We want a self-balancing two-wheel scooter for city people who do the last few kilometres from the train and then carry the thing indoors. They should be able to ride it sitting on a saddle or, with the saddle post taken off, standing. It sells under our own brand and a contract maker builds it, 20,000 a year. Ex-works cost has to stay near €230 without the saddle. The maker is an ordinary light-vehicle factory with assembly lines, machining, presses, winding and pack building. Around it are suppliers for most kinds of casting, forging, moulding, extrusion, sheet, tube, rubber, electronics and coating.

The rider weighs up to 100 kg. Top speed is 17 km/h, rated motor power 700 W in total, and range at least 15 km on the flat. It must climb short 15 degree ramps at walking pace and come off low kerbs; count 2.5 times the rider's weight for that. Without the post it should fit a 600 x 320 x 250 mm space in a car boot and weigh no more than 14 kg. Feet no higher than 180 mm off the road, 55 mm clear underneath when level. No punctures, rain is normal, and it has to park without a wall to lean on. We'll sell it where UL 2272 is asked for.

Two things are fixed. The saddle and post are bought, about 2 kg. The post's foot takes four M6 screws in two rows 35 mm apart, the front pair 18 mm apart and the rear pair 24 mm. Leads for steering, a light and a charge display come through the middle, with plugs up to 15 mm wide. And it uses our existing charger, for 59.2 V packs (67.2 V full), whose three-pin round socket needs a 16 mm panel hole.

---

**Torque first, then wheels**

The ramp sets the drive. Rider, scooter and saddle come to about 114 kg, so a 15 degree slope asks 114 × 9.81 × sin 15° = 290 N at the road. On a 104 mm tyre radius that is 15 N m per wheel, and 16 with rolling drag. Balancing needs torque on top of that, so I want a peak of about 22 N m. At 17 km/h the wheel turns at 45 rad/s, or 434 rpm.

The boot space and the ground decide the tyre. A ten-inch tyre stands about 255 mm high and breaks the 250 limit. A 165 mm tyre would leave only some 42 mm under a hull that reaches 40 below the axles. A 200 x 50 tyre, 208 over the tread, leaves 64. It is solid, because of punctures, and it rides harder for that.

I look at small geared motors inside the hull, but they take the battery's room, and one degree of gear play is 1.8 mm of free travel at the tread, right where the balance loop works. A direct-drive motor in each wheel has no play and leaves the hull free. The stator is 102 across and 25 long, with 27 slots, inside 30 magnets. At 22 N m the gap carries 22 / 0.051 = 430 N. The winding gives 0.7 N m per ampere at light load and is rated at 7.7 N m, enough for a steady slope of about 6 degrees. At top speed it induces 37 V between leads, which even an empty 48 V pack can drive.

The rotor is a die-cast rim and cover, with a turned steel ring behind the magnets. The air gap is 0.5, so seats that must run true to each other are turned in one set-up. A 6203 sits in the cover and a 6202 in the rim, 35.5 mm apart between centres. If one wheel takes all of a 0.25 g turn, 280 N at the road gives 29 N m, or about 0.8 kN at each bearing. With all the weight on that wheel too, one of them sees about 1.4 kN. The 6202 stands about 3.7 kN at rest. Inner rings slide on, so no press force goes through the balls, and a picked shim sets the end play.

The stator stands still, so three phase wires and six sensor wires leave through an 8 mm duct in the axle and never twist. The axle is 16 mm heat-treated steel. Each carries about 540 N, 37.5 mm outboard of its support in the hull's side: 20 N m on a section of about 310 mm³ at the clamp's flat, so 65 MPa, or 163 off a kerb. A steel plate with four M8 screws bears on that flat. At 8 N m they pull about 5 kN each. To turn, the axle would have to lift 20 kN at 5.2 mm, or 105 N m, against the motor's 22.

**One tub instead of a frame**

A seated rider puts 1000 N in the middle, with the wheels 457 apart: 500 N × 228.5 mm = 114 N m, and 285 off a kerb. One 30 x 30 x 2 steel tube would carry that at about 145 MPa. But then I still pay for a welded joint at each axle, a shell and a heat sink, and €230 doesn't leave room for them. At 20,000 a year one die-cast aluminium tub does all of it. Zinc would cast as well, but adds about 3 kg and breaks the mass limit.

Walls are 3 mm. Two beams, 6 mm thick at the top and 25 high, run from axle seat to axle seat, and two keels tie them to the front and rear walls. The saddle mount bolts down where they cross. It is a separate casting, since a 93 mm tower in the tub would deepen the whole die. Its two screw patterns are each wider behind, so mount and post fit only one way round. Ribs are drafted and their roots rounded. Axle seats, stand bore and threads are machined after casting.

The battery fills the rear. I take 30 N of drag and 65 per cent efficiency, which gives 13 Wh/km, so 15 km needs about 190 Wh. The charger fixes sixteen cells in series. One string of 2.2 Ah cells holds 130 Wh, so I use two: 260 Wh, in 70 x 310 x 41 mm. Foam pads it on all sides, and pressed steel straps clasp it from above and below. One strap shape does both, which saves a tool.

The main board lies in front, notched round the mount. Its twelve transistors sit on two aluminium bars screwed to cast rails, so the hull is the heat sink. At an estimated 7 W each, the film under a tab costs about 38 K and the rail about 18 K. The pack feeds the board through a 30 A fuse, and the charger's voltage keeps the drives off.

**Knowing where the feet are**

A hull hinged in the middle would let a standing rider steer by twisting it, but it would cut the beams under the saddle. So each foot gets a floating plate with 1.5 mm of travel, and two magnets in its stems move over Hall sensors. The sum says that someone is aboard, the difference steers. Seated, the post's own sensor steers. Foam rings lift the plate and shut the holes round its stems and bosses, six rubber buffers take over after 0.5 mm, and then skirt and ribs meet the tray.

The deck is one PC-ABS moulding, flame-retardant with UL 2272 in mind. Its ribs stand on twelve cast pillars under the rider. Foam tape, 1.5 thick and squeezed to 1, seals the seam. Foot plates are glass-filled nylon with rubber mats.

For parking, a rod swings down from the rear wall, 10 degrees past upright so that the load holds it on its stop. The scooter then leans back about 12 degrees on three points. A sprung, notched plate holds the rod at both ends of its swing.

**Building and opening it**

The drain spouts are pushed into the bare hull. Each wheel is built complete on its axle, pushed into the hull and clamped. Then come the converter, the main board with its bars, the foot sensors, the padded pack and the saddle mount. The post's leads go down through an 18 mm hole with plugs on. The deck closes with twelve screws from below, and the lamp's lead has a loop so that the deck can be lifted before it is unplugged. With the deck off and the leads unplugged, eight screws free the pack and four free a wheel.

**Against the brief**

- Rider of 100 kg, kerbs at 2.5 times: to be tested. A casting under a rider wants 1.5 against yield, and the alloy yields at 160 MPa. With beams 4 mm thick I estimate about 130 MPa in the hull, so they would need 130 × 1.5 / 160 = 1.22 times the section modulus. At 6 mm, with only 60 mm of the floor counted in, they have 1.34 times as much, for about 70 g. That leaves 130 / 1.34 = 97 MPa, or 1.65 against yield, and it is still my thinnest margin. That is the plain beam: at the mount's screws an 11 mm boss less its M6 thread leaves 5 mm, and the stress round those holes has yet to be worked out. If it is too high, the bosses must grow.
- 17 km/h: met by voltage. I estimate 13 N m left for balance on an empty pack, to be tested.
- 700 W: to be tested. 11 A × 0.7 gives 7.7 N m, and 7.7 N m × 45.4 rad/s is 350 W per wheel; a rating of 7.5 N m would miss by 3 per cent. A run must prove that each winding bears the heat, about 43 W and 5 per cent more than at 7.5.
- 15 degree ramps: to be tested. By estimate 26 A gives the 16 N m, but it heats each winding with 240 W, some 2.5 K/s before the iron helps. A thermistor makes the controller back off.
- 15 km: to be tested; I expect about 20.
- Boot space: met, at 520 x 280 x 208 mm over hub caps and stand, in 600 x 320 x 250.
- 14 kg: met, at about 12 by estimate. Carrying it indoors: missed, for want of a handle. It needs one on the hull that folds flat; fore and aft the boot leaves 40 mm, too little for a fixed grip with a hand behind it. Its place and its bosses have to be worked out, since the badge holds the middle of the front wall, and the charge socket and power button that of the rear.
- Foot height: met, 156 mm of the 180 allowed. Clearance: met, 64 mm level where 55 is asked, 60 under the drains' soft lips, and at least 35 at 15 degrees of tilt.
- No punctures: met. Parking: to be tested, with the saddle and without.
- Post, leads and charger: met. The mount has four M6 threads in rows 35 mm apart, 18 between the front pair and 24 between the rear; 15 mm plugs pass its 18 mm hole; the charge socket has a 16.3 mm hole, and sixteen cells are full at 67.2 V.
- Rain and UL 2272: to be tested. Ribs part the hull's floor into thirteen bays, and in a closed floor water that gets in would stay in. So each bay drains through a rubber spout, whose lips hang a little open and are pressed shut by spray. When level, only the groove ahead of each heat bar's rail keeps about a millilitre. Parked, the hull leans back, and up to some 15 ml stay behind the rear drains, well below the pack, until the next ride.
- Steering, seated and standing: to be tested.
- €230: not costed; it needs a priced parts list and assembly times before release. The single tub, the shared strap and the same wheel parts on both sides serve it.

The motors are also the only brake, and one pack feeds both. If it cuts out, balance goes with it: a safe stop is missed there. So each of its two strings needs its own protection board and fuse and must be able to bring the rider to a stand alone, and the controller must end the ride as soon as one fails, runs low or is overfilled by braking downhill. Until the scooter stands, neither board may shut out the braking current. It has to be worked out how the strings share the load, how one alone, with cells of 20 A, gives and takes the current of a stop, and where a full one leaves the braking energy.

Open points, not yet in the model that follows:

- These hold up its release: split supply and handle.

design.py (build123d, millimetres) builds the pieces and their assembly, and ends with product, the parts list, where each made piece names the folder of its shop programs. Its other words: bodies: what moves as one, the first standing still; joins: how the copies of a body hold; joints: a tree, each at 0 in the pose drawn; holds_by: the pair that keeps a setting, or hand, or load; stops: copies that meet at the end of a range; followers: pushed along until they touch; rolls: how it runs on the floor; springs: their two ends; cables: drawn only; order: each copy with the way it comes from, and how far; show: about six seconds of the product at work; along: threaded on before the wire is fixed; bends: pressed aside as the other moves; carries: the load of its use; yearly: how many are made in a year; spec: the ratings, loads, sizes and flows of such a product; aside: pushed off its place meanwhile; drives: what moves each axis; tools: tool points with their payload; balances: it walks, flies, swims or balances. Part 1 of 3:

FILE: design.py
"""Hull frame: X forward, Y left, Z up when riding, origin between the wheel centres.
Wheel frame: Z outward along the axle, origin in the tyre's middle plane."""
import copy
import functools
import math

from build123d import *


# ---------------------------------------------------------------- main sizes
TYRE_R = 104
HALF_TRACK = 228.5
PITCH = 33
WHEEL_TURN = {1: 28, -1: 15}  # left, right
CAST_DRAFT = 1.5
MOULD_DRAFT = 0.6

# clearance holes by thread, and the countersink of an M4 head
CLEARANCE, COUNTERSINK_D = {3: 3.4, 4: 4.5, 6: 6.6, 8: 9}, 9

# ---------------------------------------------------------------- hull
HULL_BOTTOM, HULL_HALF, HULL_WALL = -40, 192.5, 3
HULL_END_R, HULL_KNEE_R, HULL_LEAN = 21, 26, 2
FLOOR, ROOT_R = HULL_BOTTOM + HULL_WALL, 1.5  # ribs and bosses meet the floor in this radius
# a drain in each bay between the floor's ribs: its place, its hole and the depth of its countersink
SPOUTS = [(34, 0), (-12, 0), (-80, 0)] + [(x, side * y) for side in (1, -1) for x, y in ((34, 90), (-12, 92), (-80, 52), (-80, 86), (-80, 125))]
SPOUT_D, SPOUT_SINK = 6, 1.5
# y; then front and rear: x where the flat underside ends, x and z where the slope meets the wall
HULL_STATIONS = [(0, 99, 132, -19, 113, 132, -16), (45, 99, 131, -17, 110, 130.5, -15), (110, 97, 126, -14, 102, 124, -12),
                 (165, 94, 118.5, -13, 94, 117, -10), (205, 91, 110, -13, 88, 110, -9)]
RIM_WAVE = ((0, 26), (25, 23), (60, 15), (105, 10), (150, 11), (180, 14), (210, 15))  # y, z
CREASE_WAVE = ((0, -18), (26, -13), (56, -4), (95, 1), (150, -1), (180, -6), (210, -8))
BAND_STEP = 0.7  # the band between crease and rim stands proud
WELLS = [(x, side * y) for side in (1, -1) for x, y in ((118, 57), (104.5, 167), (36, 183), (-36, 183), (-104.5, 167), (-118, 57))]
WELL_D, WELL_SEAT, WELL_BOSS_D, WELL_BOSS_TOP = 7.3, 13, 11.5, 18
POST_FOOT = 16.5  # where the deck's posts stand in the bosses
POCKET_HALF, POCKET_ROOF, POCKET_R, POCKET_CELLS = 20, -20, 2.5, [(149, 166), (169, 186)]
BADGE_D, BADGE_X, BADGE_Z, BADGE_TILT = 44, 131, 1.5, 6
AXLE_SEAT_D, SEAT_TOP, SEAT_END = 16, 5.5, 142
CLAMP_Y, CLAMP_T, CLAMP_SIZE, CLAMP_R = 166, 5, (50, 44), 6  # its screws are tightened to 8 N m
CLAMP_HOLES = [(x, y) for x in (-14.5, 14.5) for y in (-11, 11)]
CLAMP_BOLTS = [(x, side * (CLAMP_Y + y)) for side in (1, -1) for x, y in CLAMP_HOLES]
BEAM_X, BEAM_T, BEAM_TOP = 22.5, 6, -12  # two beams carry the saddle post from axle seat to axle seat
KEEL_Y, KEEL_T, KEEL_FRONT, KEEL_REAR = 30.5, 3, -16, -25  # two keels tie them to the front and rear walls; their tops
MOUNT_SEAT, MOUNT_BASE = BEAM_TOP, (58, 76)  # seat of the saddle post
MOUNT_BOLTS = [(x, side * y) for x, y in ((BEAM_X, 29), (-BEAM_X, 32)) for side in (1, -1)]  # the mount fits one way only
PILLARS = [(x, side * y) for side in (1, -1) for x, y in ((-BEAM_X, 57), (-11, 80), (-11, 134), (36, 134), (68, 153), (-68, 167))]  # under the rider's feet
PILLAR_D, PILLAR_TOP = 5.5, 27
PORT_Y, PORT_Z, PORT_D, PORT_OUTER, PORT_INNER = 24, 3, 16.3, -132, -128.5  # charge socket and power button

# ---------------------------------------------------------------- stand
STAND_Y, STAND_Z, STAND_FACE, STAND_INNER = -119, -8, -120, -113.5
STAND_SWING = 100  # past upright, so that the load holds it on its stop
BARREL_D, BARREL_L, BARREL_R, STEM_D, STEM_L = 15, 24, 3, 9.9, 15
STAND_BORE, STAND_SPRING_H = 10, 3.2  # the spring is 4.7 high when free
# A cross pin in the stem drops into a notch of the sprung plate at each end of the swing, and takes about 0.8 N m to leave it
DETENT_SIZE, DETENT_T, DETENT_R, DETENT_BORE, NOTCH_W, NOTCH_L = (22, 20), 1.5, 2, 10.2, 2.2, 18
PIN_D, PIN_L, PIN_RIDGE_D, PIN_ANGLE = 3, 16, 3.15, STAND_SWING / 2
DETENT_LIFT = PIN_D / 2 - math.sqrt(PIN_D ** 2 - NOTCH_W ** 2) / 2
DETENT_Z = STAND_FACE - STAND_INNER - STAND_SPRING_H - DETENT_T
PIN_Z = DETENT_Z + DETENT_LIFT - PIN_D / 2
PEG_R, PEG_D, PEG_SLOT, PEG_SLOT_DEPTH = 7.1, 3.1, 4.2, 4  # two stops in the hull's collar, each in a slot of the barrel, with room for the coat
PEG_INSET = math.degrees((PEG_SLOT - PEG_D - 0.1) / 2 / PEG_R)
PEG_ANGLES = (140, 320)  # from the folded rod
ROD_D, ROD_AT, ROD_L, ROD_TIP_D = 8, 17, 64, 4
ROD_SEAT_D, ROD_SEAT, ROD_PRESS = 7, 3.5, 0.03  # the seat is knurled
FOOT_L, FOOT_FLOOR, FOOT_DOME = 18, 6, 3

# ---------------------------------------------------------------- wheel
TYRE_CROWN = [(TYRE_R - 0.2, 0), (103.2, 6), (101, 12.5), (96.5, 19), (90, 23.5), (82, 26), (76, 25.5)]  # r, z
TREAD_PITCHES, TREAD_OFFSET = 24, 3
STIPPLE, STIPPLE_DEPTH, STIPPLE_FROM, STIPPLE_ROWS = 3, 0.5, 7, 13
MOULD_SEAM, SIDE_RING_R = 0.3, 80.5  # the mould's seam round the crown, and the ring at which the tread ends on the sidewall
FLANGE_R, FLANGE_IN, FLANGE_OUT = 70, 18.5, 22.5
SCREW_R, COVER_SCREWS, CAP_SCREWS = 62, 6, 3
RIM_R, RIM_RIBS, RIM_RIB_D = 62, 12, 8  # the ribs key the tyre
RIM_BORE, RIM_WEB, RIM_HUB_R, RIM_HUB_TOP, CAP_PILOT_R = 116, 21.5, 21.5, 27, 55
CAP_T, CAP_CREST = 2.2, 31.5
RING_BORE, RING_HALF, RING_PRESS, RING_CHAMFER = 109, 13.5, 0.08, 0.8  # knurled outside, as the rim grows away from it when hot
POLES, MAGNET_T, MAGNET_PLAY, AIR_GAP = 30, 3, 0.04, 0.5  # the magnets lie edge to edge, against lugs of the rim
SLOT_FLOOR, TOOTH_W, COIL_END = 35.5, 5, 47.8
SLOTS, STATOR_R, STATOR_BORE, STACK_HALF, WINDING_HALF = 27, RING_BORE / 2 - MAGNET_T - AIR_GAP, 64, 12.5, 16.3
INNER_BEARING, INNER_BEARING_Z = (17, 40, 12), -24  # 6203
OUTER_BEARING, OUTER_BEARING_Z = (15, 35, 11), 12  # 6202
SHIM = (15, 21, 1)  # DIN 988, between the axle's shoulder and the 6202; picked at assembly for 0.05 to 0.15 of end play
AXLE_SHOULDER = OUTER_BEARING_Z - SHIM[2]
SEAL, COVER_NOSE = (17, 30, 6), -31
COVER_BOSS_R, SPIGOT_R, SPIGOT_END = 23.5, 55, -15
AXLE_END, AXLE_STEP, AXLE_TIP, AXLE_FLAT = -87.5, -33, 23, 6
COLLAR_D, COLLAR_END, CARRIER_SEAT_D = 22, -1, 18
DUCT_D, DUCT_END, WINDOW_W, WINDOW_Z = 8, -3, 7.5, (-11, -2)  # way of the motor's leads
BUSH_L = 7.5
KEY, KEY_Z, KEY_DEPTH = (6, 14), 3.5, 3.5  # parallel key DIN 6885 A
CARRIER_HUB_R, CARRIER_HUB_END, CARRIER_RIM_R, CARRIER_WEB, CARRIER_LIP_R = 16, AXLE_SHOULDER, 29, (3.5, 7), 34
SADDLE_R, SADDLE_W, SADDLE_Z, LEAD_NOTCH = 20.3, 10, -4, 18  # the motor's leads are tied on a saddle, and leave by a notch in the carrier's rim
CARRIER_PRESS, STACK_PRESS = 0.025, 0.09  # the stack's seat is knurled
BEARING_PLAY = 0.012  # g6: the inner rings stand still under the load, and slide on
RIM_SEAT_D, COVER_SEAT_D = OUTER_BEARING[1] - 0.02, INNER_BEARING[1] - 0.02  # N7
HALL_R, HALL_HALF_ANGLE, HALL_T, HALL_PAD_R = (29.5, 52), 24, 1.0, 31.6
LATCH, LATCH_FLOOR, LATCH_PITCH, LATCH_HOLE_D = (1.5, 4, 3), 49.4, 1.27, 0.7  # three Hall latches sit in notches of the stack
LATCH_R = LATCH_FLOOR + LATCH[0] / 2
LATCH_ANGLES = [1.5 * k * 360 / SLOTS for k in (1, 0, -1)]  # with the middle one turned over, they are 120 electrical degrees apart

# ---------------------------------------------------------------- deck
DECK_TOP, DECK_WALL, DECK_LEAN, DECK_EDGE_R, DECK_HALF = 48, 3, 28, 20, 194.5
DECK_SEAM, SEAM_TAPE = 1, (3, 1.5)  # foam tape on the hull's rim seals the seam
DECK_RIB = 1.8
# y, front and rear x at z = 0: the deck's edge follows the hull's rim
DECK_STATIONS = [(0, 148.5, 148.5), (45, 143, 142.5), (90, 135.5, 134), (140, 130, 127.5), (175, 126, 125), (205, 124.5, 125.5)]
POST_HOLE_END = {118: 35.5, 104.5: 35, 36: 42, -36: 42, -104.5: 33, -118: 35}  # by the post's x: each hole stops under the skin
BUZZER_AT, SOUND_D, SOUND_END = (70, 120), 9, 6  # a tube leads the buzzer's sound under the left foot plate
DAM_H, VENT_D, VENT_T, DRAIN_W = 1.5, 13, 0.3, 14  # a membrane on a dam shuts that tube; the foot plates' trays drain to front and rear
HUMP_TOP, HUMP_FRONT, LAMP_Z, LAMP_D = 76, 74, 60, 16
PEDAL_Y, PEDAL_SIZE, PEDAL_T, PEDAL_FLOOR, PEDAL_TRAVEL = 119, (166, 100), 4, 40, 1.5
PEDAL_STEMS, STEM_END = [(-BEAM_X, 0), (BEAM_X, 0)], 12  # on the plate's centre line, so that they read the load wherever the foot stands
MAT_T, MAT_RIBS, MAT_RIB_PITCH, MAT_RIB_H = 1.8, 13, 11.5, 2
PEDAL_BOSSES = [(-50, 0), (50, 0)]
BUFFERS, BUFFER_H, BUFFER_PLAY = [(x, y) for x in (-68, 0, 68) for y in (-36, 36)], 4, 0.5
FOOT_SEAL = (9, 21, 6)  # soft foam rings seal the trays' holes, and lift each plate with about 25 N
PEDAL_GAP = BUFFER_H + BUFFER_PLAY  # about 40 N, less than a seated rider's foot, takes the plate to its buffers, and 600 N to its stop
PEDAL_Z = PEDAL_FLOOR + PEDAL_GAP
MOUNT_FLANGE, TOWER, TOWER_TOP, TOWER_DRAFT = 5, (54, 43), 81, 2
LEAD_HOLE_D = 18  # the post's leads pass it with their plugs and their tie on
TOWER_H = TOWER_TOP - MOUNT_SEAT
POST_HOLES, POST_THREAD = [(x, side * y) for x, y in ((17.5, 9), (-17.5, 12)) for side in (1, -1)], 12  # the saddle post's foot: four M6, one way only
COLLAR_SIZE, COLLAR_R, COLLAR_T, COLLAR_HOLE, COLLAR_HOLE_R = (60, 49), 10, 2, (47.4, 36.4), 4.8  # a rubber collar, stretched over the tower, covers the gap in the deck

# ---------------------------------------------------------------- battery and boards
PACK_X, PACK_SIZE, PACK_Z, PACK_R = -67, (70, 310, 41), -21, 3  # 32 cells of 18.4 x 65.2 lie across it, two high
PAD_T, PAD_SQUEEZED, PAD_SIDE = 3, 2, 2.4  # foam on all six sides: free, over and under the pack, and beside it
STRAP_Y, STRAP_W, STRAP_T, STRAP_R, STRAP_HALF = 86, 40, 1.2, 1.2, 49.5  # two straps, foot to foot, clasp the pack at each side
STRAP_IN, STRAP_Z, STRAP_RISE = PACK_SIZE[0] / 2 + PAD_SIDE, PACK_Z + PACK_SIZE[2] / 2, PACK_SIZE[2] / 2 + PAD_SQUEEZED
STRAP_SEAT, CRADLE_TOP = STRAP_Z - STRAP_T, STRAP_Z - STRAP_RISE - STRAP_T
STRAP_HOLE_Y = 13
STRAP_HOLES = [(x * (PACK_X + BEAM_X), y * STRAP_HOLE_Y) for x in (-1, 1) for y in (-1, 1)]
STRAP_SCREWS = [(PACK_X + x, side * STRAP_Y + y) for side in (1, -1) for x, y in STRAP_HOLES]
BOARD_T, BOARD_HOLE_D = 1.6, 3.2
MAIN_Z = -8
MAIN_TOP = MAIN_Z + BOARD_T
MAIN_HALF = [(42, 42), (-6, 42), (-6, 116), (42, 116), (42, 135), (88, 135)]
MAIN_OUTLINE = MAIN_HALF + [(x, -y) for x, y in MAIN_HALF[::-1]]
MAIN_HOLES = [(x, side * y) for side in (1, -1) for x, y in ((0, 48), (0, 110), (55.5, 45.5), (47, 110), (82, 129))]
BRIDGES = [31, 61, 91]  # y of each motor's three half bridges
FETS = [side * y + step for side in (1, -1) for y in BRIDGES for step in (-6.5, 6.5)]
FET_X, FET_LEG_RISE, FET_TAB_T, FILM_T, BUSH_COLLAR = 102, 2.4, 1.3, 0.1, 1.2
BAR_X, BAR_Y, BAR_SIZE, BAR_END_HOLE = 99, 61, (20, 106, 6), 48
BAR_RELIEF_D, BAR_RELIEF = 6.5, 1.5  # round each bush, for 1.5 of creepage from the tab
BAR_TOP = MAIN_TOP - FET_LEG_RISE - FILM_T
BAR_SCREWS = [(BAR_X, side * BAR_Y + step) for side in (1, -1) for step in (-BAR_END_HOLE, BAR_END_HOLE)]
BAR_TAPS = [(FET_X - BAR_X, y - BAR_Y) for y in FETS if y > 0]
CONVERTER_X, CONVERTER_Z, CONVERTER_SIZE = 63, -31, (44, 60)
CONVERTER_HOLES = [(x, y) for x in (-18, 18) for y in (-26, 26)]
CONVERTER_PADS = (-5, 25)
CONVERTER_SCREWS = [(CONVERTER_X - y, x) for x, y in CONVERTER_HOLES]
SENSOR_Z, SENSOR_SIZE, SENSOR_MIDDLE, SENSOR_HOLES, SENSOR_SOCKET = 6, (13, 31), (0, 9), [(0, 7), (0, 21)], (0, 14.5)  # from the sensor
SENSORS = [(x, side * (PEDAL_Y + y)) for side in (1, -1) for x, y in PEDAL_STEMS]
SENSOR_SCREWS = [(x, y + math.copysign(v, y)) for x, y in SENSORS for _, v in SENSOR_HOLES]
STATUS_SIZE, STATUS_HOLES, STATUS_PADS = (16, 50), [(-4, -21), (-4, 21)], (5, 14)
XT_PITCH, XT_HEIGHT, BULLET_HEIGHT, PHASE_X = 7.2, 24, 14, 72
# JST series: pitch, the header's depth, and the height with its plug. XH carries signals, PH the 12 V lights and VH the pack's voltage
SERIES = {"XH": (2.5, 5.75, 9.8), "PH": (2, 4.5, 8), "VH": (3.96, 8.5, 16.5)}
XH_PITCH, _, XH_HEIGHT = SERIES["XH"]
# sockets of the main board: series, ways, x, y; their rows run along y. Only sockets with the same pins take the same plug
SOCKETS = {"left hall": ("XH", 6, 14, 100), "right hall": ("XH", 6, 14, -100), "left toe": ("XH", 3, 34, 102), "right toe": ("XH", 3, 34, -102),
           "left heel": ("XH", 3, -1, 96), "right heel": ("XH", 3, -1, -96), "button": ("XH", 2, -1, 80), "steering": ("XH", 5, 46.5, -16), "status": ("XH", 4, 46.5, 0),
           "post light": ("PH", 3, 46.5, 14), "lamp": ("PH", 2, -1, -62), "converter": ("VH", 4, 43, -54)}
PLUGS = {("XH", 2): "Two-way plug", ("XH", 3): "Three-way plug", ("XH", 4): "Four-way plug", ("XH", 5): "Five-way plug", ("XH", 6): "Six-way plug",
         ("PH", 2): "Lamp plug", ("PH", 3): "Light plug", ("VH", 4): "Converter plug"}
SUPPLY_AT = (66, 0)
CHARGE_AT, CHARGE_PLUG, CHARGE_PITCH = (50, -123), (5.2, 10.2, 20), 5

UP = (Align.CENTER, Align.CENTER, Align.MIN)
DOWN = (Align.CENTER, Align.CENTER, Align.MAX)


# ---------------------------------------------------------------- helpers
def slope(degrees):
    return math.tan(math.radians(degrees))


def polar(r, degrees):
    return r * math.cos(math.radians(degrees)), r * math.sin(math.radians(degrees))


def tapered(points, tip, root, d, draft=CAST_DRAFT):
    """Round bosses or core pins along Z, d across at their tip, that widen toward their root."""
    wide = d / 2 + abs(tip - root) * slope(draft)
    radii = (wide, d / 2) if tip > root else (d / 2, wide)
    return [Solid.make_cone(*radii, abs(tip - root), Plane((x, y, min(tip, root)))) for x, y in points]


def drafted(x, y, size, tip, root, r=1.0, draft=CAST_DRAFT):
    """A rib or block along Z with round corners, of that size at its tip, that widens toward its root."""
    grow = abs(tip - root) * slope(draft)
    with BuildPart(mode=Mode.PRIVATE) as block:
        for z, more in ((tip, 0), (root, grow)):
            with BuildSketch(Plane.XY.offset(z)), Locations((x, y)):
                RectangleRounded(size[0] + 2 * more, size[1] + 2 * more, r + more)
        loft(ruled=True)
    return block.part


def rooted(solid):
    """A rib or boss of the hull, run out into the floor with a radius."""
    box, level = solid.bounding_box(), FLOOR - 0.1
    with BuildPart(mode=Mode.PRIVATE) as part:
        add(solid)
        with Locations((box.center().X, box.center().Y, level)):
            Box(box.size.X + 2 * ROOT_R + 1, box.size.Y + 2 * ROOT_R + 1, 2, align=DOWN)
        fillet(faces().filter_by(Plane.XY).group_by(Axis.Z)[1][0].inner_wires()[0].edges(), ROOT_R)
    return part.part


def rib(x, y, size, tip, r=1.0):
    return rooted(drafted(x, y, size, tip, FLOOR - 1, r))


def bosses(points, tip, d):
    return [rooted(boss) for boss in tapered(points, tip, FLOOR - 1, d)]


def nut_seat(face, back, y, width, tip, root):
    """A pad on a wall, from its square face at x = face to x = back; its sides have draft."""
    half, grow = width / 2, abs(tip - root) * slope(3)
    with BuildPart(mode=Mode.PRIVATE) as pad:
        with BuildSketch(Plane.YZ.offset(min(face, back))):
            Polygon((y - half, tip), (y + half, tip), (y + half + grow, root), (y - half - grow, root), align=None)
        extrude(amount=abs(face - back), dir=(1, 0, 0))
    return pad.part


def half_section(*points):
    """The sketch of a piece that is round about Z, from its corners (r, z)."""
    with BuildSketch(Plane.XZ, mode=Mode.PRIVATE) as section:
        Polygon(*points, align=None)
    return section.sketch


def tapped(points, top, d, depth, core, way=-1):
    """Blind tapped holes along Z: the thread at its major diameter, and the drilled core with its point."""
    drilled = depth + 2.5 * (d - core)
    with BuildPart(mode=Mode.PRIVATE) as hole:
        revolve(half_section((0, 0), (d / 2, 0), (d / 2, way * depth), (core / 2, way * depth), (core / 2, way * drilled), (0, way * (drilled + 0.18 * core))), Axis.Z)
    return [hole.part.moved(Location((x, y, top))) for x, y in points]


def both_sides(rows):
    return [(-row[0], *row[1:]) for row in rows[:0:-1]] + rows


@functools.cache
def beyond(wave, way, lift=0):
    """All that lies above (1) or below (-1) a wave that runs across the hull."""
    with BuildPart(mode=Mode.PRIVATE) as region:
        with BuildSketch(Plane.YZ):
            with BuildLine():
                line = Spline([(y, z + lift) for y, z in both_sides(list(wave))])
                left, right = line @ 1, line @ 0
                Polyline(left, (260, left.Y), (260, way * 130), (-260, way * 130), (-260, right.Y), right)
            make_face()
        extrude(amount=200, both=True)
    return region.part


# ---------------------------------------------------------------- hull
@functools.cache
def tub(grow, top):
    """The hull's smooth body, grown all round by so much."""
    with BuildPart(mode=Mode.PRIVATE) as body:
        for y, toe, knee, knee_z, heel, back, back_z in both_sides(HULL_STATIONS):
            with BuildSketch(Plane.XZ.offset(-y)):
                Polygon((-back - slope(HULL_LEAN) * (top - back_z), top), (-back, back_z), (-heel, HULL_BOTTOM), (toe, HULL_BOTTOM),
                        (knee, knee_z), (knee + slope(HULL_LEAN) * (top - knee_z), top), align=None)
                if grow:
                    offset(amount=grow, kind=Kind.INTERSECTION)
                fillet(vertices().filter_by(lambda v: v.Y < 0), HULL_KNEE_R + grow)
        loft()
        with BuildSketch(Plane.YZ):
            low, high = HULL_HALF + grow - 0.3, HULL_HALF + grow - 0.3 + 120 * slope(CAST_DRAFT)
            Polygon((-low, -50), (low, -50), (high, 70), (-high, 70), align=None)
        extrude(amount=200, both=True, mode=Mode.INTERSECT)
        sides = faces().sort_by(Axis.Y)
        fillet([e for side in (sides[0], sides[-1]) for e in side.edges() if e.center().Z < top - 10], HULL_END_R + grow)
    return body.part


BADGE_PLANE = Plane((BADGE_X, 0, BADGE_Z), x_dir=(0, 1, 0), z_dir=(math.cos(math.radians(BADGE_TILT)), 0, -math.sin(math.radians(BADGE_TILT))))
STAND_PLANE = Plane((STAND_FACE, STAND_Y, STAND_Z), x_dir=(0, -1, 0), z_dir=(-1, 0, 0))


@functools.cache
def hull_outside():
    """The hull as a solid block with everything that is formed from below and from the ends."""
    narrow = 2 * (POCKET_ROOF - HULL_BOTTOM) * slope(2.2)
    with BuildPart(mode=Mode.PRIVATE) as pockets:
        add([drafted(0, side * (near + far) / 2, (2 * POCKET_HALF - narrow, far - near - narrow), POCKET_ROOF, HULL_BOTTOM - 1, POCKET_R + 0.2, 2.2)
             for side in (1, -1) for near, far in POCKET_CELLS])
        fillet(edges().group_by(Axis.Z)[-1], POCKET_R)
    with BuildPart(mode=Mode.PRIVATE) as outside:
        add(tub(0, 44))
        add(tub(BAND_STEP, 40) & beyond(CREASE_WAVE, 1))
        # the badge's seat and its dished surround
        with Locations(BADGE_PLANE):
            Cone(BADGE_D / 2 + 0.2, BADGE_D / 2 - 0.6, 3, align=DOWN)
        with BuildSketch(BADGE_PLANE):
            Ellipse(BADGE_D / 2 + 0.6, BADGE_D / 2 + 0.3)
        with BuildSketch(BADGE_PLANE.offset(4)):
            Ellipse(BADGE_D / 2 + 8, BADGE_D / 2 + 1.8)
        loft(mode=Mode.SUBTRACT)
        # the stand's collar and its two stops
        with Locations(STAND_PLANE):
            Cone(10.4, 9.7, 2 * PEG_SLOT_DEPTH)
            Cone(BARREL_D / 2 + 0.2, BARREL_D / 2 + 0.6, 2 * PEG_SLOT_DEPTH, align=UP, mode=Mode.SUBTRACT)
            with Locations([polar(PEG_R, angle) for angle in PEG_ANGLES]):
                Cone(PEG_D / 2, PEG_D / 2 - 0.1, PEG_SLOT_DEPTH - 0.2, align=UP)
        # seats of the charge socket and the power button
        with Locations(Plane((PORT_OUTER, 0, PORT_Z), x_dir=(0, 1, 0), z_dir=(-1, 0, 0))), Locations((-PORT_Y, 0), (PORT_Y, 0)):
            Cone(10.5, 11, 4, align=UP, mode=Mode.SUBTRACT)
            Cone(PORT_D / 2 - 0.1, PORT_D / 2 + 0.1, PORT_INNER - PORT_OUTER, align=DOWN, mode=Mode.SUBTRACT)
        # screw wells, and the ribbed pockets that core out the axle seats
        add(tapered(WELLS, WELL_SEAT, HULL_BOTTOM - 1, WELL_D, 1.4) + tapered(WELLS, POST_FOOT, WELL_SEAT - 1, 3.9, 3) + pockets.solids(), mode=Mode.SUBTRACT)
    return outside.part


@functools.cache
def hull_inside():
    """The room inside the hull and above its rim, less all bosses, ribs and seats.

    The radii at the floor are drawn, those up the walls and between ribs are left out."""
    roof, rail = POCKET_ROOF + 3, BAR_TOP - BAR_SIZE[2]
    # pads of the badge and the stand, and the ledge that keeps the detent plate from turning
    low = [drafted(BADGE_X, 0, (4, 50), 30, -22, draft=3), nut_seat(STAND_INNER, STAND_INNER - 10, STAND_Y, 20, STAND_Z + 10, STAND_Z - 18),
           drafted(STAND_INNER, STAND_Y, (10, DETENT_SIZE[0] + 2), STAND_Z - DETENT_SIZE[1] / 2 - 0.2, FLOOR, draft=3)]
    low += [rib(x, 0, (BEAM_T, 2 * (CLAMP_Y - 9)), BEAM_TOP) for x in (-BEAM_X, BEAM_X)]
    for side in (1, -1):
        # axle seat: the pocket's box, two saddles, a pad round the axle's hole, and the beams' raised ends
        low += [rib(0, side * 171, (2 * POCKET_HALF + 5, 2 * (171 - SEAT_END)), roof + 0.5, 3)]
        low += [drafted(0, side * y, (length, 6), SEAT_TOP, roof) for y, length in ((CLAMP_Y - 11, 30), (CLAMP_Y + 11, 30), (191, 30))]
        low += [drafted(x, side * 173, (3, 40), SEAT_TOP - 4, roof) for x in (-15, 15)]
        low += [drafted(x, side * 141, (2.6, 30), 0, BEAM_TOP - 1) for x in (-BEAM_X, BEAM_X)]
        # a keel: under the pack, through the post's seat and under the main board
        low += [rib((start + end) / 2, side * KEEL_Y, (end - start, KEEL_T), top) for start, end, top in ((-134, -BEAM_X, KEEL_REAR), (-BEAM_X, BEAM_X, BEAM_TOP), (BEAM_X, 134, KEEL_FRONT))]
        # rail under the heat bar, the battery's cradle and end stop, and the pad of a panel nut
        low += [drafted(BAR_X, side * BAR_Y, (5, 2 * BAR_END_HOLE), rail, FLOOR - 1)]
        low += [rib(PACK_X, side * STRAP_Y + y, (-2 * (PACK_X + BEAM_X), 2.5), CRADLE_TOP) for y in (-STRAP_HOLE_Y, STRAP_HOLE_Y)]
        low += [rib(PACK_X, side * (PACK_SIZE[1] / 2 + PAD_SIDE + 1.5), (STRAP_W, 2.5), STRAP_Z + 10)]
        low += [nut_seat(PORT_INNER, PORT_INNER - 4, side * PORT_Y, 23, PORT_Z + 12, PORT_Z - 18)]
    low += tapered(CLAMP_BOLTS, SEAT_TOP, roof, 14)
    # webs that tie the screw bosses to the walls
    low += [drafted(x, math.copysign(190, y), (3, 8), 8, FLOOR - 1) if abs(x) < 50 else drafted(x + math.copysign(12, x), y, (18, 2.5), 8, FLOOR - 1) for x, y in WELLS]
    tall = [*tapered(WELLS, WELL_BOSS_TOP, FLOOR - 2, WELL_BOSS_D), *tapered(BAR_SCREWS, rail, FLOOR - 1, 7), *bosses(MOUNT_BOLTS, MOUNT_SEAT, 11), *bosses(STRAP_SCREWS, STRAP_SEAT, 7.6),
            *bosses(MAIN_HOLES, MAIN_Z, 6.5), *bosses(CONVERTER_SCREWS, CONVERTER_Z, 7), *bosses(SENSOR_SCREWS, SENSOR_Z, 6.2), *bosses(PILLARS, PILLAR_TOP, PILLAR_D)]
    with BuildPart(mode=Mode.PRIVATE) as inside:
        add(tub(-HULL_WALL, 50))
        add(low, mode=Mode.SUBTRACT)
        add(beyond(RIM_WAVE, 1))
        add(tall, mode=Mode.SUBTRACT)
        add(tapered(WELLS, POST_FOOT, WELL_BOSS_TOP + 1, 8, 8))
        add(tapered(SPOUTS, HULL_BOTTOM - 1, FLOOR + 0.1, SPOUT_D, 3) + tapered(SPOUTS, FLOOR - SPOUT_SINK, FLOOR + 0.5, SPOUT_D, 45))
    return inside.part


# tapped holes of the hull: places, top, thread, its depth, tap drill
HULL_TAPS = [(CLAMP_BOLTS, SEAT_TOP, 8, 15, 6.8), (MOUNT_BOLTS, MOUNT_SEAT, 6, 20, 5), (STRAP_SCREWS, STRAP_SEAT, 4, 9, 3.3),
             (MAIN_HOLES, MAIN_Z, 3, 8, 2.5), (BAR_SCREWS, BAR_TOP - BAR_SIZE[2], 3, 8, 2.5),
             (CONVERTER_SCREWS, CONVERTER_Z, 3, 5.3, 2.5), (SENSOR_SCREWS, SENSOR_Z, 3, 8, 2.5)]


def make_hull():
    axle_seats = [Solid.make_cylinder(AXLE_SEAT_D / 2, 55, Plane((0, side * (SEAT_END + 4), 0), z_dir=(0, side, 0))) for side in (1, -1)]
    stand_bore = Solid.make_cylinder(STAND_BORE / 2, 16, STAND_PLANE.offset(-8))
    with BuildPart() as hull:
        add(hull_outside())
        add(hull_inside(), mode=Mode.SUBTRACT)
        add([*axle_seats, stand_bore, *[hole for taps in HULL_TAPS for hole in tapped(*taps)]], mode=Mode.SUBTRACT)
    return hull.part


def make_seam_tape():
    """Foam tape, as it lies round the hull's rim."""
    width, t = SEAM_TAPE
    inner = 0.3 - HULL_WALL
    with BuildPart() as tape:
        add(tub(inner + width, 40))
        add(tub(inner, 50), mode=Mode.SUBTRACT)
        add([beyond(RIM_WAVE, -1, (DECK_SEAM - t) / 2), beyond(RIM_WAVE, 1, (DECK_SEAM + t) / 2)], mode=Mode.SUBTRACT)
    return tape.part


def make_badge():
    """A shallow dome; its print is left off."""
    with BuildPart() as badge:
        with BuildSketch(Plane.XZ):
            with BuildLine():
                Polyline((0, 2.6), (0, 0), (BADGE_D / 2, 0), (BADGE_D / 2 - 0.05, 0.9))
                Bezier((BADGE_D / 2 - 0.05, 0.9), (BADGE_D / 2 - 0.3, 2.6), (BADGE_D / 2 - 6, 2.6), (0, 2.6))
            make_face()
        revolve(axis=Axis.Z)
    return badge.part


# ---------------------------------------------------------------- stand
PIN_PLANE = Plane((0, 0, PIN_Z), z_dir=(*polar(1, PIN_ANGLE), 0))


def make_stand_barrel():
    """Z points away from the hull, X along the rod."""
    r, stem = BARREL_D / 2, STEM_D / 2
    with BuildPart() as barrel:
        revolve(half_section((0, -STEM_L), (stem - 0.5, -STEM_L), (stem, -STEM_L + 0.5), (stem, 0), (r, 0), (r, BARREL_L), (0, BARREL_L)), Axis.Z)
        fillet(edges().sort_by(Axis.Z)[-1], BARREL_R)
        with BuildSketch():
            for angle in PEG_ANGLES:
                SlotArc(CenterArc((0, 0), PEG_R, angle + PEG_INSET, STAND_SWING - 2 * PEG_INSET), PEG_SLOT)
        extrude(amount=PEG_SLOT_DEPTH, mode=Mode.SUBTRACT)
        with Locations(Plane((-ROD_SEAT, 0, ROD_AT), z_dir=(1, 0, 0))):
            Cylinder(ROD_SEAT_D / 2, BARREL_D, align=UP, mode=Mode.SUBTRACT)
            Cylinder(ROD_TIP_D / 2 + 0.1, BARREL_D, align=DOWN, mode=Mode.SUBTRACT)
        with Locations(PIN_PLANE):
            Cylinder(PIN_D / 2, PIN_L, mode=Mode.SUBTRACT)
    return barrel.part


def make_detent_plate():
    """It is the same from both sides."""
    with BuildPart() as plate:
        with BuildSketch():
            RectangleRounded(*DETENT_SIZE, DETENT_R)
            Circle(DETENT_BORE / 2, mode=Mode.SUBTRACT)
            for angle in (PIN_ANGLE, -PIN_ANGLE):
                SlotOverall(NOTCH_L, NOTCH_W, rotation=angle, mode=Mode.SUBTRACT)
        extrude(amount=DETENT_T)
    return plate.part


# r, z: from the rod's tip to its shoulder
ROD_NOSE = [(ROD_TIP_D / 2 - 0.3, -BARREL_D / 2), (ROD_TIP_D / 2, 0.3 - BARREL_D / 2), (ROD_TIP_D / 2, 0.3 - ROD_SEAT), (ROD_SEAT_D / 2 - 0.4, 0.3 - ROD_SEAT),
            ((ROD_SEAT_D + ROD_PRESS) / 2, 1 - ROD_SEAT), ((ROD_SEAT_D + ROD_PRESS) / 2, BARREL_D / 2), (ROD_D / 2, BARREL_D / 2)]
ROD_CHAMFER = 0.7


def make_stand_rod():
    """Z runs from the barrel's axis to the foot; the tip shows through the barrel."""
    with BuildPart() as rod:
        revolve(half_section((0, -BARREL_D / 2), *ROD_NOSE, (ROD_D / 2, ROD_L - ROD_CHAMFER), (ROD_D / 2 - ROD_CHAMFER, ROD_L), (0, ROD_L)), Axis.Z)
    return rod.part


def make_stand_foot():
    """Z from the mouth to the sole; it is stretched over the rod."""
    with BuildPart() as foot:
        with BuildSketch(Plane.XZ):
            with BuildLine():
                Polyline((8.5, FOOT_L - FOOT_DOME), (6.2, 0), (4.4, 0), (3.85, 0.8), (3.85, FOOT_L - FOOT_FLOOR), (0, FOOT_L - FOOT_FLOOR), (0, FOOT_L))
                TangentArc((0, FOOT_L), (8.5, FOOT_L - FOOT_DOME), tangent=(1, 0))
            make_face()
        revolve(axis=Axis.Z)
    return foot.part


# ---------------------------------------------------------------- wheel
def on_tread(crown, angle, distance):
    """The place at that angle and distance from the tyre's middle, and the way out of the rubber there."""
    at, along = crown @ (0.5 + distance / crown.length), crown % (0.5 + distance / crown.length)
    return Vector(at.X, 0, at.Y).rotate(Axis.Z, angle + TREAD_OFFSET), Vector(along.Y, 0, -along.X).rotate(Axis.Z, angle + TREAD_OFFSET)


def groove(crown, rows, depth):
    """A tread groove through rows of (angle, distance from the tyre's middle, width)."""
    spots, outward = zip(*(on_tread(crown, angle, distance) for angle, distance, _ in rows))
    sections = []
    for k, (_, _, width) in enumerate(rows):
        across = outward[k].cross(spots[min(k + 1, len(rows) - 1)] - spots[max(k - 1, 0)]).normalized() * width
        sections.append(Wire.make_polygon([spots[k] + across * u + outward[k] * v for u, v in ((-0.35, -depth), (0.35, -depth), (0.6, 1), (-0.6, 1))]))
    return Solid.make_loft(sections)


def stipple(crown, long_groove, grooves):
    """Diamond dimples on the blocks behind the long grooves, over two pitches, and clear of all grooves."""
    pitch = 360 / TREAD_PITCHES
    count = round(math.radians(2 * pitch) * TYRE_R / STIPPLE)
    with BuildPart(mode=Mode.PRIVATE) as dimple:
        with BuildSketch(Plane.XY.offset(STIPPLE_DEPTH / 4)) as mouth:
            RegularPolygon(0.4 * STIPPLE, 4)
        loft([mouth.sketch.face(), Vertex(0, 0, -STIPPLE_DEPTH)])
    dimples = []
    for row in range(STIPPLE_ROWS):
        distance = STIPPLE_FROM + row * STIPPLE / 2
        edge = next(a + (b - a) * (distance - near) / (far - near) for (a, near, _), (b, far, _) in zip(long_groove, long_groove[1:]) if far > distance)
        for angle in (2 * pitch * (k + row % 2 / 2) / count - TREAD_OFFSET for k in range(count + 1 - row % 2)):
            place, outward = on_tread(crown, angle, distance)
            if (edge > pitch - 1 or 1 < angle % pitch < edge) and grooves.distance_to(place) > 0.4 * STIPPLE:
                dimples.append(dimple.part.moved(Plane(place, x_dir=outward.cross(Vector(0, 0, 1)), z_dir=outward).location))
    return dimples


def make_tyre():
    """Solid, with a toothed bore. One side of two tread blocks is drawn, and repeated."""
    pitch, bore, side = 360 // TREAD_PITCHES, RIM_R - 0.3, FLANGE_IN + 0.2
    long_groove = [(0, 4, 1.4), (5.3, 4.9, 1.7), (9.6, 7.4, 2), (13.8, 11.5, 2.2), (17.2, 16.3, 2.5), (20.2, 22.5, 2.8), (22.8, 31, 3), (23.6, 35.5, 3)]
    with BuildPart(mode=Mode.PRIVATE) as sector:
        with BuildSketch(Plane.XZ):
            with BuildLine():
                crown = Spline([(r, -z) for r, z in TYRE_CROWN[:0:-1]] + TYRE_CROWN)
                bead = [(75.3, 24.2), (FLANGE_R + 0.3, FLANGE_OUT), (FLANGE_R + 0.3, side), (bore, side)]
                Polyline(crown @ 1, *bead, *[(r, -z) for r, z in bead[::-1]], crown @ 0)
            make_face()
            with Locations((TYRE_R - MOULD_SEAM, 0), (SIDE_RING_R, TYRE_CROWN[-2][1])):
                Circle(MOULD_SEAM)
            split(bisect_by=Plane.XZ, keep=Keep.BOTTOM)
        revolve(axis=Axis.Z, revolution_arc=2 * pitch)
        with PolarLocations(SCREW_R, RIM_RIBS):
            Cylinder(RIM_RIB_D / 2 + 0.3, 2 * FLANGE_OUT, mode=Mode.SUBTRACT)
        sweep_ = groove(crown, long_groove, 1.8)
        barb = groove(crown, [(15.6, 13.6, 1.4), (16.6, 10, 1.2), (16, 6.6, 0.9)], 0.9)
        notch = groove(crown, [(12.5, 22.5, 2.4), (14.6, 28, 2.6), (16, 35.5, 2.8)], 1.6)
        cross = groove(crown, [(4, 20, 1.6), (9, 19.7, 1.6), (12.6, 18, 1.6), (13.2, 16.5, 1.6)], 1.3)
        stem = groove(crown, [(11, 19.3, 2), (12.8, 25, 2.4), (15, 35.5, 2.8)], 1.5)
        pair = sweep_.fuse(cross, stem, barb, *[g.rotate(Axis.Z, pitch) for g in (sweep_, notch, barb)])
        grooves = [g.rotate(Axis.Z, turn) for turn in (-2 * pitch, 0) for g in pair.solids()]
        add(grooves + stipple(crown, long_groove, Compound(grooves)), mode=Mode.SUBTRACT)
    skin = Shell(sector.faces() - sector.faces().filter_by(GeomType.PLANE).sort_by(SortBy.AREA)[-3:])
    with BuildPart() as tyre:
        add(Solid(Shell([face for half in (skin, skin.mirror(Plane.XY)) for k in range(TREAD_PITCHES // 2) for face in copy.deepcopy(half).rotate(Axis.Z, 2 * pitch * k).faces()])), clean=False)
    return tyre.part


COVER_HOLES = [polar(SCREW_R, 360 * k / COVER_SCREWS) for k in range(COVER_SCREWS)]
CAP_HOLES = [polar(SCREW_R, 360 * k / CAP_SCREWS + 180 / COVER_SCREWS) for k in range(CAP_SCREWS)]
RIM_DRAFT = 2 * FLANGE_IN * slope(0.8)
OUTER_BEARING_END = OUTER_BEARING_Z + OUTER_BEARING[2]
INNER_BEARING_END = INNER_BEARING_Z + INNER_BEARING[2]


def rim_ribs(tip=-FLANGE_IN):
    return tapered([polar(SCREW_R, 360 * k / RIM_RIBS) for k in range(RIM_RIBS)], tip, FLANGE_IN + 1, RIM_RIB_D, 0.8)


# r, z: what stays as cast; the barrel, the outer face, and the room between the ring's shoulder and the bearing's boss
RIM_BARREL = [(RIM_R - 0.2, -FLANGE_IN), (RIM_R - 0.2 + RIM_DRAFT, FLANGE_IN)]
RIM_FACE = [(CAP_PILOT_R, RIM_WEB), (RIM_HUB_R + 2, RIM_WEB), (RIM_HUB_R - 2, RIM_HUB_TOP), (0, RIM_HUB_TOP)]
SHOULDER_R, LUG_R = RIM_BORE / 2 - 2, RING_BORE / 2 - 1.5
RIM_HOLLOW = [(SHOULDER_R, RING_HALF), (SHOULDER_R - 0.4, FLANGE_IN - 1), (SHOULDER_R - 1.4, FLANGE_IN), (RIM_HUB_R + 1.5, FLANGE_IN),
              (RIM_HUB_R + 0.5, FLANGE_IN - 1), (RIM_HUB_R, OUTER_BEARING_Z)]
RIM_RELIEF = [(14, OUTER_BEARING_END), (13, OUTER_BEARING_END + 1), (0, OUTER_BEARING_END + 1)]
FLANGE_CHAMFER, LEAD_IN, RIM_THREAD = 0.8, 0.5, 9.5


def rim_lugs(tip=RING_HALF):
    """A stop for each magnet."""
    return [drafted(LUG_R + 2, 0, (4, 2), tip, FLANGE_IN + 0.5, 0.6, 3).rotate(Axis.Z, 360 * (k + 0.5) / POLES) for k in range(POLES)]


def make_rim():
    """The rotor's shell."""
    bore, seat = RIM_BORE / 2, RIM_SEAT_D / 2
    with BuildPart() as rim:
        revolve(half_section(*RIM_BARREL, (FLANGE_R, FLANGE_IN), (FLANGE_R, FLANGE_OUT - FLANGE_CHAMFER), (FLANGE_R - FLANGE_CHAMFER, FLANGE_OUT),
                             (CAP_PILOT_R, FLANGE_OUT), *RIM_FACE, (0, -FLANGE_IN)), Axis.Z)
        add(rim_ribs())
        revolve(half_section((0, -FLANGE_IN), (bore + LEAD_IN, -FLANGE_IN), (bore, LEAD_IN - FLANGE_IN), (bore, RING_HALF), *RIM_HOLLOW, (seat + LEAD_IN, OUTER_BEARING_Z),
                             (seat, OUTER_BEARING_Z + LEAD_IN), (seat, OUTER_BEARING_END), *RIM_RELIEF), Axis.Z, mode=Mode.SUBTRACT)
        add(rim_lugs())
        add(tapped(CAP_HOLES, FLANGE_OUT, 4, RIM_THREAD, 3.3) + tapped(COVER_HOLES, -FLANGE_IN, 4, RIM_THREAD, 3.3, 1), mode=Mode.SUBTRACT)
    return rim.part


COVER_FACE = [(FLANGE_R, FLANGE_CHAMFER - FLANGE_OUT), (FLANGE_R - FLANGE_CHAMFER, -FLANGE_OUT), (56, -FLANGE_OUT), (26.5, -24.3), (18.5, COVER_NOSE), (SEAL[1] / 2 + 0.4, COVER_NOSE)]
COVER_HOLLOW = [(COVER_BOSS_R, INNER_BEARING_END), (COVER_BOSS_R + 0.5, -20), (COVER_BOSS_R + 2, -21.2), (SPIGOT_R - 1.2, -19.3), (SPIGOT_R - 0.2, -18.3), (SPIGOT_R, SPIGOT_END)]
SPIGOT_D = RIM_BORE - 0.06


def make_motor_cover():
    """The sealant on its flange is not drawn."""
    seal, seat = SEAL[1] / 2, COVER_SEAT_D / 2
    with BuildPart() as cover:
        revolve(half_section(*COVER_FACE, (seal, COVER_NOSE + 0.4), (seal, INNER_BEARING_Z), (seat, INNER_BEARING_Z), (seat, INNER_BEARING_END - LEAD_IN),
                             (seat + LEAD_IN, INNER_BEARING_END), *COVER_HOLLOW, (SPIGOT_D / 2 - 0.4, SPIGOT_END), (SPIGOT_D / 2, SPIGOT_END - 0.4),
                             (SPIGOT_D / 2, -FLANGE_IN), (FLANGE_R, -FLANGE_IN)), Axis.Z)
        with Locations(Plane.XY.offset(-FLANGE_OUT).reverse()), Locations(COVER_HOLES):
            CounterSinkHole(CLEARANCE[4] / 2, COUNTERSINK_D / 2, FLANGE_OUT - FLANGE_IN, 90)
    return cover.part


def hub_cap_hollow():
    """The room under the cap's dome and round its pilot ring."""
    with BuildPart(mode=Mode.PRIVATE) as hollow:
        with BuildSketch(Plane.XZ):
            with BuildLine():
                dome = TangentArc((0, CAP_CREST - CAP_T), (CAP_PILOT_R - 2, FLANGE_OUT + 0.45), tangent=(1, 0))
                Polyline(dome @ 1, (CAP_PILOT_R - 1.8, RIM_WEB + 0.2), (CAP_PILOT_R - 0.5, RIM_WEB + 0.2), (CAP_PILOT_R - 0.3, FLANGE_OUT),
                         (FLANGE_R, FLANGE_OUT), (FLANGE_R, 0), (0, 0), dome @ 0)
            make_face()
        revolve(axis=Axis.Z)
    return hollow.part


def make_hub_cap():
    """A dome with six windows between its spokes."""
    t, base, crest = CAP_T, FLANGE_OUT, CAP_CREST
    with BuildPart() as cap:
        with BuildSketch(Plane.XZ):
            with BuildLine():
                dome = TangentArc((0, crest), (CAP_PILOT_R, base + t), tangent=(1, 0))
                Polyline(dome @ 1, (FLANGE_R - 2.2, base + t), (FLANGE_R - 1.5, base + t - 0.7), (FLANGE_R - 1.45, base), (FLANGE_R - 1.45, RIM_WEB), (0, RIM_WEB), dome @ 0)
            make_face()
        revolve(axis=Axis.Z)
        add(hub_cap_hollow(), mode=Mode.SUBTRACT)
        with BuildSketch(Plane.XY.offset(crest)):
            with PolarLocations(0, 6):
                Polygon((24, -5), (47, -15), (47, 15), (24, 5), align=None)
            fillet(vertices(), 4)
        extrude(amount=-9, taper=2, mode=Mode.SUBTRACT)
        with Locations([(x, y, base) for x, y in CAP_HOLES]):
            Cylinder(CLEARANCE[4] / 2, t, align=UP, mode=Mode.SUBTRACT)
    return cap.part


def make_rotor_ring():
    """The magnets' back iron."""
    out, bore = (RIM_BORE + RING_PRESS) / 2, RING_BORE / 2
    with BuildPart() as ring:
        revolve(half_section((bore, -RING_HALF), (out, -RING_HALF), (out, RING_HALF - RING_CHAMFER), (out - RING_CHAMFER, RING_HALF), (bore, RING_HALF)), Axis.Z)
    return ring.part


def make_magnet():
    back = RING_BORE / 2 - 0.02
    with BuildPart() as magnet:
        revolve(half_section((STATOR_R + AIR_GAP, -RING_HALF), (back, -RING_HALF), (back, RING_HALF), (STATOR_R + AIR_GAP, RING_HALF)), Axis.Z, 360 / POLES - math.degrees(MAGNET_PLAY / back))
    return magnet.part


@functools.cache
def make_stator_core():
    with BuildPart() as core:
        with BuildSketch():
            Circle(STATOR_R)
            Circle(STATOR_BORE / 2, mode=Mode.SUBTRACT)
            with PolarLocations(0, SLOTS, start_angle=180 / SLOTS):
                Polygon((SLOT_FLOOR, -1.62), (48.6, -3.15), (49.4, -1), (52, -1), (52, 1), (49.4, 1), (48.6, 3.15), (SLOT_FLOOR, 1.62), align=None, mode=Mode.SUBTRACT)
        extrude(amount=STACK_HALF, both=True)
        with Locations([Rot(0, 0, angle) * Pos(LATCH_FLOOR, 0, -STACK_HALF) for angle in LATCH_ANGLES]):
            Box(2, LATCH[1] + 0.1, LATCH[2], align=(Align.MIN, Align.CENTER, Align.MIN), mode=Mode.SUBTRACT)
    return core.part


def make_stator_winding():
    """27 coils, each round one tooth."""
    with BuildPart(mode=Mode.PRIVATE) as coil:
        with BuildSketch(Plane.YZ.offset(SLOT_FLOOR + 0.2)):
            RectangleRounded(9.4, 2 * WINDING_HALF, 3.4)
            Rectangle(TOOTH_W + 0.1, 2 * STACK_HALF, mode=Mode.SUBTRACT)
        extrude(amount=COIL_END - SLOT_FLOOR - 0.2)
    with BuildPart() as winding:
        with PolarLocations(0, SLOTS):
            add(coil.part)
    return winding.part

def make_hall_latch():
    """A flat TO-92 on z = 0; its legs reach down through the Hall board."""
    with BuildPart() as latch:
        Box(*LATCH, align=UP)
        with GridLocations(0, LATCH_PITCH, 1, 3):
            Box(0.4, 0.4, WINDING_HALF + HALL_T + 0.5 - STACK_HALF, align=DOWN)
    return latch.part


CARRIER_D, CARRIER_LIP_TOP = STATOR_BORE + STACK_PRESS, STACK_HALF + 2
CARRIER_WINDOWS = [polar(22, 60 * k) for k in range(6)]
KEYWAY_W, KEYWAY_TO = KEY[0] + 0.05, CARRIER_SEAT_D / 2 - KEY_DEPTH + KEY[0] + 0.3  # DIN 6885, D10 in the hub


def carrier_inside():
    """From the rim's inner end over web and hub to the hub's inner end, and the same on the outer side."""
    near, far = CARRIER_WEB
    inner = [(CARRIER_RIM_R + 0.4, -STACK_HALF), (CARRIER_RIM_R - 0.4, near - 1), (CARRIER_RIM_R - 1.4, near), (CARRIER_HUB_R + 1, near), (CARRIER_HUB_R, near - 1), (CARRIER_HUB_R - 0.3, COLLAR_END)]
    outer = [(CARRIER_HUB_R - 0.3, CARRIER_HUB_END), (CARRIER_HUB_R, far + 1), (CARRIER_HUB_R + 1, far), (CARRIER_RIM_R - 1.4, far), (CARRIER_RIM_R - 0.4, far + 1), (CARRIER_RIM_R + 0.2, CARRIER_LIP_TOP)]
    return inner, outer


def carrier_windows():
    """The windows in the web, and the leads' notch in the rim."""
    return [*tapered(CARRIER_WINDOWS, CARRIER_WEB[1], CARRIER_WEB[0], 9, 5), drafted(0, CARRIER_RIM_R + 1, (LEAD_NOTCH, 10), SADDLE_Z - 2, -STACK_HALF - 1, 1, 3)]


def carrier_saddle():
    return drafted(0, SADDLE_R, (SADDLE_W, 3), SADDLE_Z, CARRIER_WEB[0] + 0.5, 1, 3)


def make_stator_carrier():
    inner, outer = carrier_inside()
    bore, out = CARRIER_SEAT_D / 2, CARRIER_D / 2
    with BuildPart() as carrier:
        revolve(half_section(*inner, (bore + LEAD_IN, COLLAR_END), (bore, COLLAR_END + LEAD_IN), (bore, CARRIER_HUB_END), *outer, (CARRIER_LIP_R, CARRIER_LIP_TOP),
                             (CARRIER_LIP_R, STACK_HALF), (out, STACK_HALF), (out, LEAD_IN - STACK_HALF), (out - LEAD_IN, -STACK_HALF)), Axis.Z)
        add(carrier_saddle())
        add(carrier_windows(), mode=Mode.SUBTRACT)
        Box(KEYWAY_TO, KEYWAY_W, 30, align=(Align.MIN, Align.CENTER, Align.CENTER), mode=Mode.SUBTRACT)
    return carrier.part


def make_lead_tie():
    """A cable tie through two windows of the carrier, drawn tight over the leads on its saddle."""
    near, far = CARRIER_WEB
    half = [(7.3, far), (7.3, near), (SADDLE_W / 2 + 0.1, SADDLE_Z - 2.5)]
    with BuildPart() as tie:
        with BuildSketch(Plane.XZ):
            with BuildSketch(mode=Mode.PRIVATE) as loop:
                Polygon(*half[::-1], *[(-x, z) for x, z in half], align=None)
            offset(loop.sketch, amount=1)
            add(loop.sketch, mode=Mode.SUBTRACT)
        extrude(amount=1.25, both=True)
        with Locations((8.6, 0, -1)):
            Box(3.6, 4.5, 4)
    return tie.part


AXLE_FLAT_Z = (CLAMP_Y - CLAMP_SIZE[1] / 2 - 0.2 - HALF_TRACK, CLAMP_Y + CLAMP_SIZE[1] / 2 + 0.2 - HALF_TRACK)
AXLE_SHANK, AXLE_INNER, AXLE_SEAT, AXLE_OUTER = AXLE_SEAT_D - 0.04, INNER_BEARING[0] - BEARING_PLAY, CARRIER_SEAT_D + CARRIER_PRESS, OUTER_BEARING[0] - BEARING_PLAY
# diameter, z: from the collar to each end
AXLE_INBOARD = [(COLLAR_D, INNER_BEARING_END), (AXLE_INNER, INNER_BEARING_END), (AXLE_INNER, AXLE_STEP + 1), (AXLE_SHANK, AXLE_STEP), (AXLE_SHANK, AXLE_END + 0.6), (AXLE_SHANK - 1.2, AXLE_END)]
AXLE_OUTBOARD = [(COLLAR_D, COLLAR_END), (AXLE_SEAT, COLLAR_END), (AXLE_SEAT, AXLE_SHOULDER - 0.4), (AXLE_SEAT - 0.8, AXLE_SHOULDER), (AXLE_OUTER, AXLE_SHOULDER),
                 (AXLE_OUTER, AXLE_TIP - 0.6), (AXLE_OUTER - 1.2, AXLE_TIP)]


def make_axle():
    """The clamp's flat and the leads' window face +Y, the key +X."""
    with BuildPart() as axle:
        revolve(half_section((0, AXLE_TIP), (0, DUCT_END + DUCT_D * 0.18), (DUCT_D / 2, DUCT_END), (DUCT_D / 2, AXLE_END + 0.6), (DUCT_D / 2 + 0.6, AXLE_END),
                             *[(d / 2, z) for d, z in AXLE_INBOARD[::-1] + AXLE_OUTBOARD]), Axis.Z)
        with Locations((0, AXLE_FLAT, AXLE_FLAT_Z[0])):
            Box(AXLE_SEAT_D, 5, AXLE_FLAT_Z[1] - AXLE_FLAT_Z[0], align=(Align.CENTER, Align.MIN, Align.MIN), mode=Mode.SUBTRACT)
        with BuildSketch(Plane.XZ.offset(-1)), Locations((0, sum(WINDOW_Z) / 2)):
            SlotOverall(WINDOW_Z[1] - WINDOW_Z[0], WINDOW_W, rotation=90)
        extrude(amount=-COLLAR_D, mode=Mode.SUBTRACT)
        with BuildSketch(Plane.YZ.offset(CARRIER_SEAT_D / 2 - KEY_DEPTH)), Locations((0, KEY_Z)):
            SlotOverall(KEY[1], KEY[0], rotation=90)
        extrude(amount=KEY[0], mode=Mode.SUBTRACT)
    return axle.part


def make_lead_bush():
    """It lines the axle's window."""
    with BuildPart() as bush:
        with BuildSketch(Plane.XZ):
            SlotOverall(WINDOW_Z[1] - WINDOW_Z[0] + 0.1, WINDOW_W + 0.1, rotation=90)
            SlotOverall(WINDOW_Z[1] - WINDOW_Z[0] - 1, WINDOW_W - 1, rotation=90, mode=Mode.SUBTRACT)
        extrude(amount=-BUSH_L)
    return bush.part


def make_key():
    with BuildPart() as key:
        with BuildSketch(Plane.YZ):
            SlotOverall(KEY[1], KEY[0], rotation=90)
        extrude(amount=KEY[0])
    return key.part


def make_axle_clamp():
    with BuildPart() as clamp:
        with BuildSketch():
            RectangleRounded(*CLAMP_SIZE, CLAMP_R)
            with Locations(CLAMP_HOLES):
                Circle(CLEARANCE[8] / 2, mode=Mode.SUBTRACT)
        extrude(amount=CLAMP_T)
    return clamp.part


def make_bearing_ring(bore, outside, width, inner):
    """The balls, which hold each ring to the other, are left out."""
    part = bore / 2 + (outside - bore) * 0.16
    low, high = (bore / 2, part) if inner else (part + 0.05, outside / 2)
    with BuildPart() as ring:
        Cylinder(high, width, align=UP)
        if not inner:
            chamfer(edges().filter_by(GeomType.CIRCLE), 0.3)
        Hole(low)
    return ring.part


def make_seal():
    """Its lip is drawn free, 0.5 under the axle."""
    bore, out, width = SEAL[0] / 2, SEAL[1] / 2, SEAL[2]
    with BuildPart() as seal:
        revolve(half_section((bore + 0.8, 0), (out + 0.1, 0), (out + 0.1, width), (out - 1.3, width), (out - 1.3, 1.4), (bore + 1.8, 1.4), (bore + 1.8, width - 1.6), (bore - 0.25, width - 2)), Axis.Z)
    return seal.part


# ---------------------------------------------------------------- deck, foot plates and post mount
@functools.cache
def lid(grow, bottom):
    """The deck's smooth body, grown all round by so much."""
    with BuildPart(mode=Mode.PRIVATE) as body:
        for y, front, rear in both_sides(DECK_STATIONS):
            with BuildSketch(Plane.XZ.offset(-y)):
                low, high = slope(DECK_LEAN) * bottom, slope(DECK_LEAN) * DECK_TOP
                Polygon((low - rear, bottom), (front - low, bottom), (front - high, DECK_TOP), (high - rear, DECK_TOP), align=None)
                if grow:
                    offset(amount=grow, kind=Kind.INTERSECTION)
                fillet(vertices().filter_by(lambda v: v.Y > 20), DECK_EDGE_R + 3 + grow)
        loft()
        with BuildSketch(Plane.YZ):
            wide, narrow = DECK_HALF + grow + 45 * slope(2), DECK_HALF + grow - 55 * slope(2)
            Polygon((-wide, -30), (wide, -30), (narrow, 70), (-narrow, 70), align=None)
        extrude(amount=200, both=True, mode=Mode.INTERSECT)
        sides = faces().sort_by(Axis.Y)
        fillet([e for side in (sides[0], sides[-1]) for e in side.edges() if e.center().Z > bottom + 10], DECK_EDGE_R + grow)
    return body.part


def hump(grow):
    """The rise round the post mount, with the lamp in its front."""
    with BuildPart(mode=Mode.PRIVATE) as body:
        for z, back, front, width, r in ((DECK_TOP - 8 + grow, -58, HUMP_FRONT + 2.5, 92, 26), (HUMP_TOP + grow, -42, HUMP_FRONT, 66, 18)):
            with BuildSketch(Plane.XY.offset(z)), Locations(((back + front) / 2, 0)):
                RectangleRounded(front - back + 2 * grow, width + 2 * grow, r + grow)
        loft(ruled=True)
        fillet(edges().group_by(Axis.Z)[-1], 5 + grow)
    return body.part


def on_both_pedals(points):
    return [(side * x, side * (PEDAL_Y + y)) for side in (1, -1) for x, y in points]


# holes in the trays: places and diameter
TRAY_HOLES = [(on_both_pedals(PEDAL_STEMS), 8.7), (on_both_pedals(PEDAL_BOSSES), 7.7), ([BUZZER_AT], SOUND_D)]


def drains(grow, top):
    x = PEDAL_SIZE[0] / 2 + 14
    return [drafted(*at, (34 + grow, DRAIN_W + 2 * grow), PEDAL_FLOOR - grow, top, 2 + grow, 3) for at in on_both_pedals([(-x, 0), (x, 0)])]


def tower(grow, tip, root):
    taper = 2 * (tip - MOUNT_FLANGE) * slope(TOWER_DRAFT)
    return drafted(0, 0, (TOWER[0] - taper + 2 * grow, TOWER[1] - taper + 2 * grow), tip, root, 5 + grow, TOWER_DRAFT)


LAMP_PLANE = Plane((HUMP_FRONT + 0.2, 0, LAMP_Z), x_dir=(0, 1, 0), z_dir=(1, 0, 0))
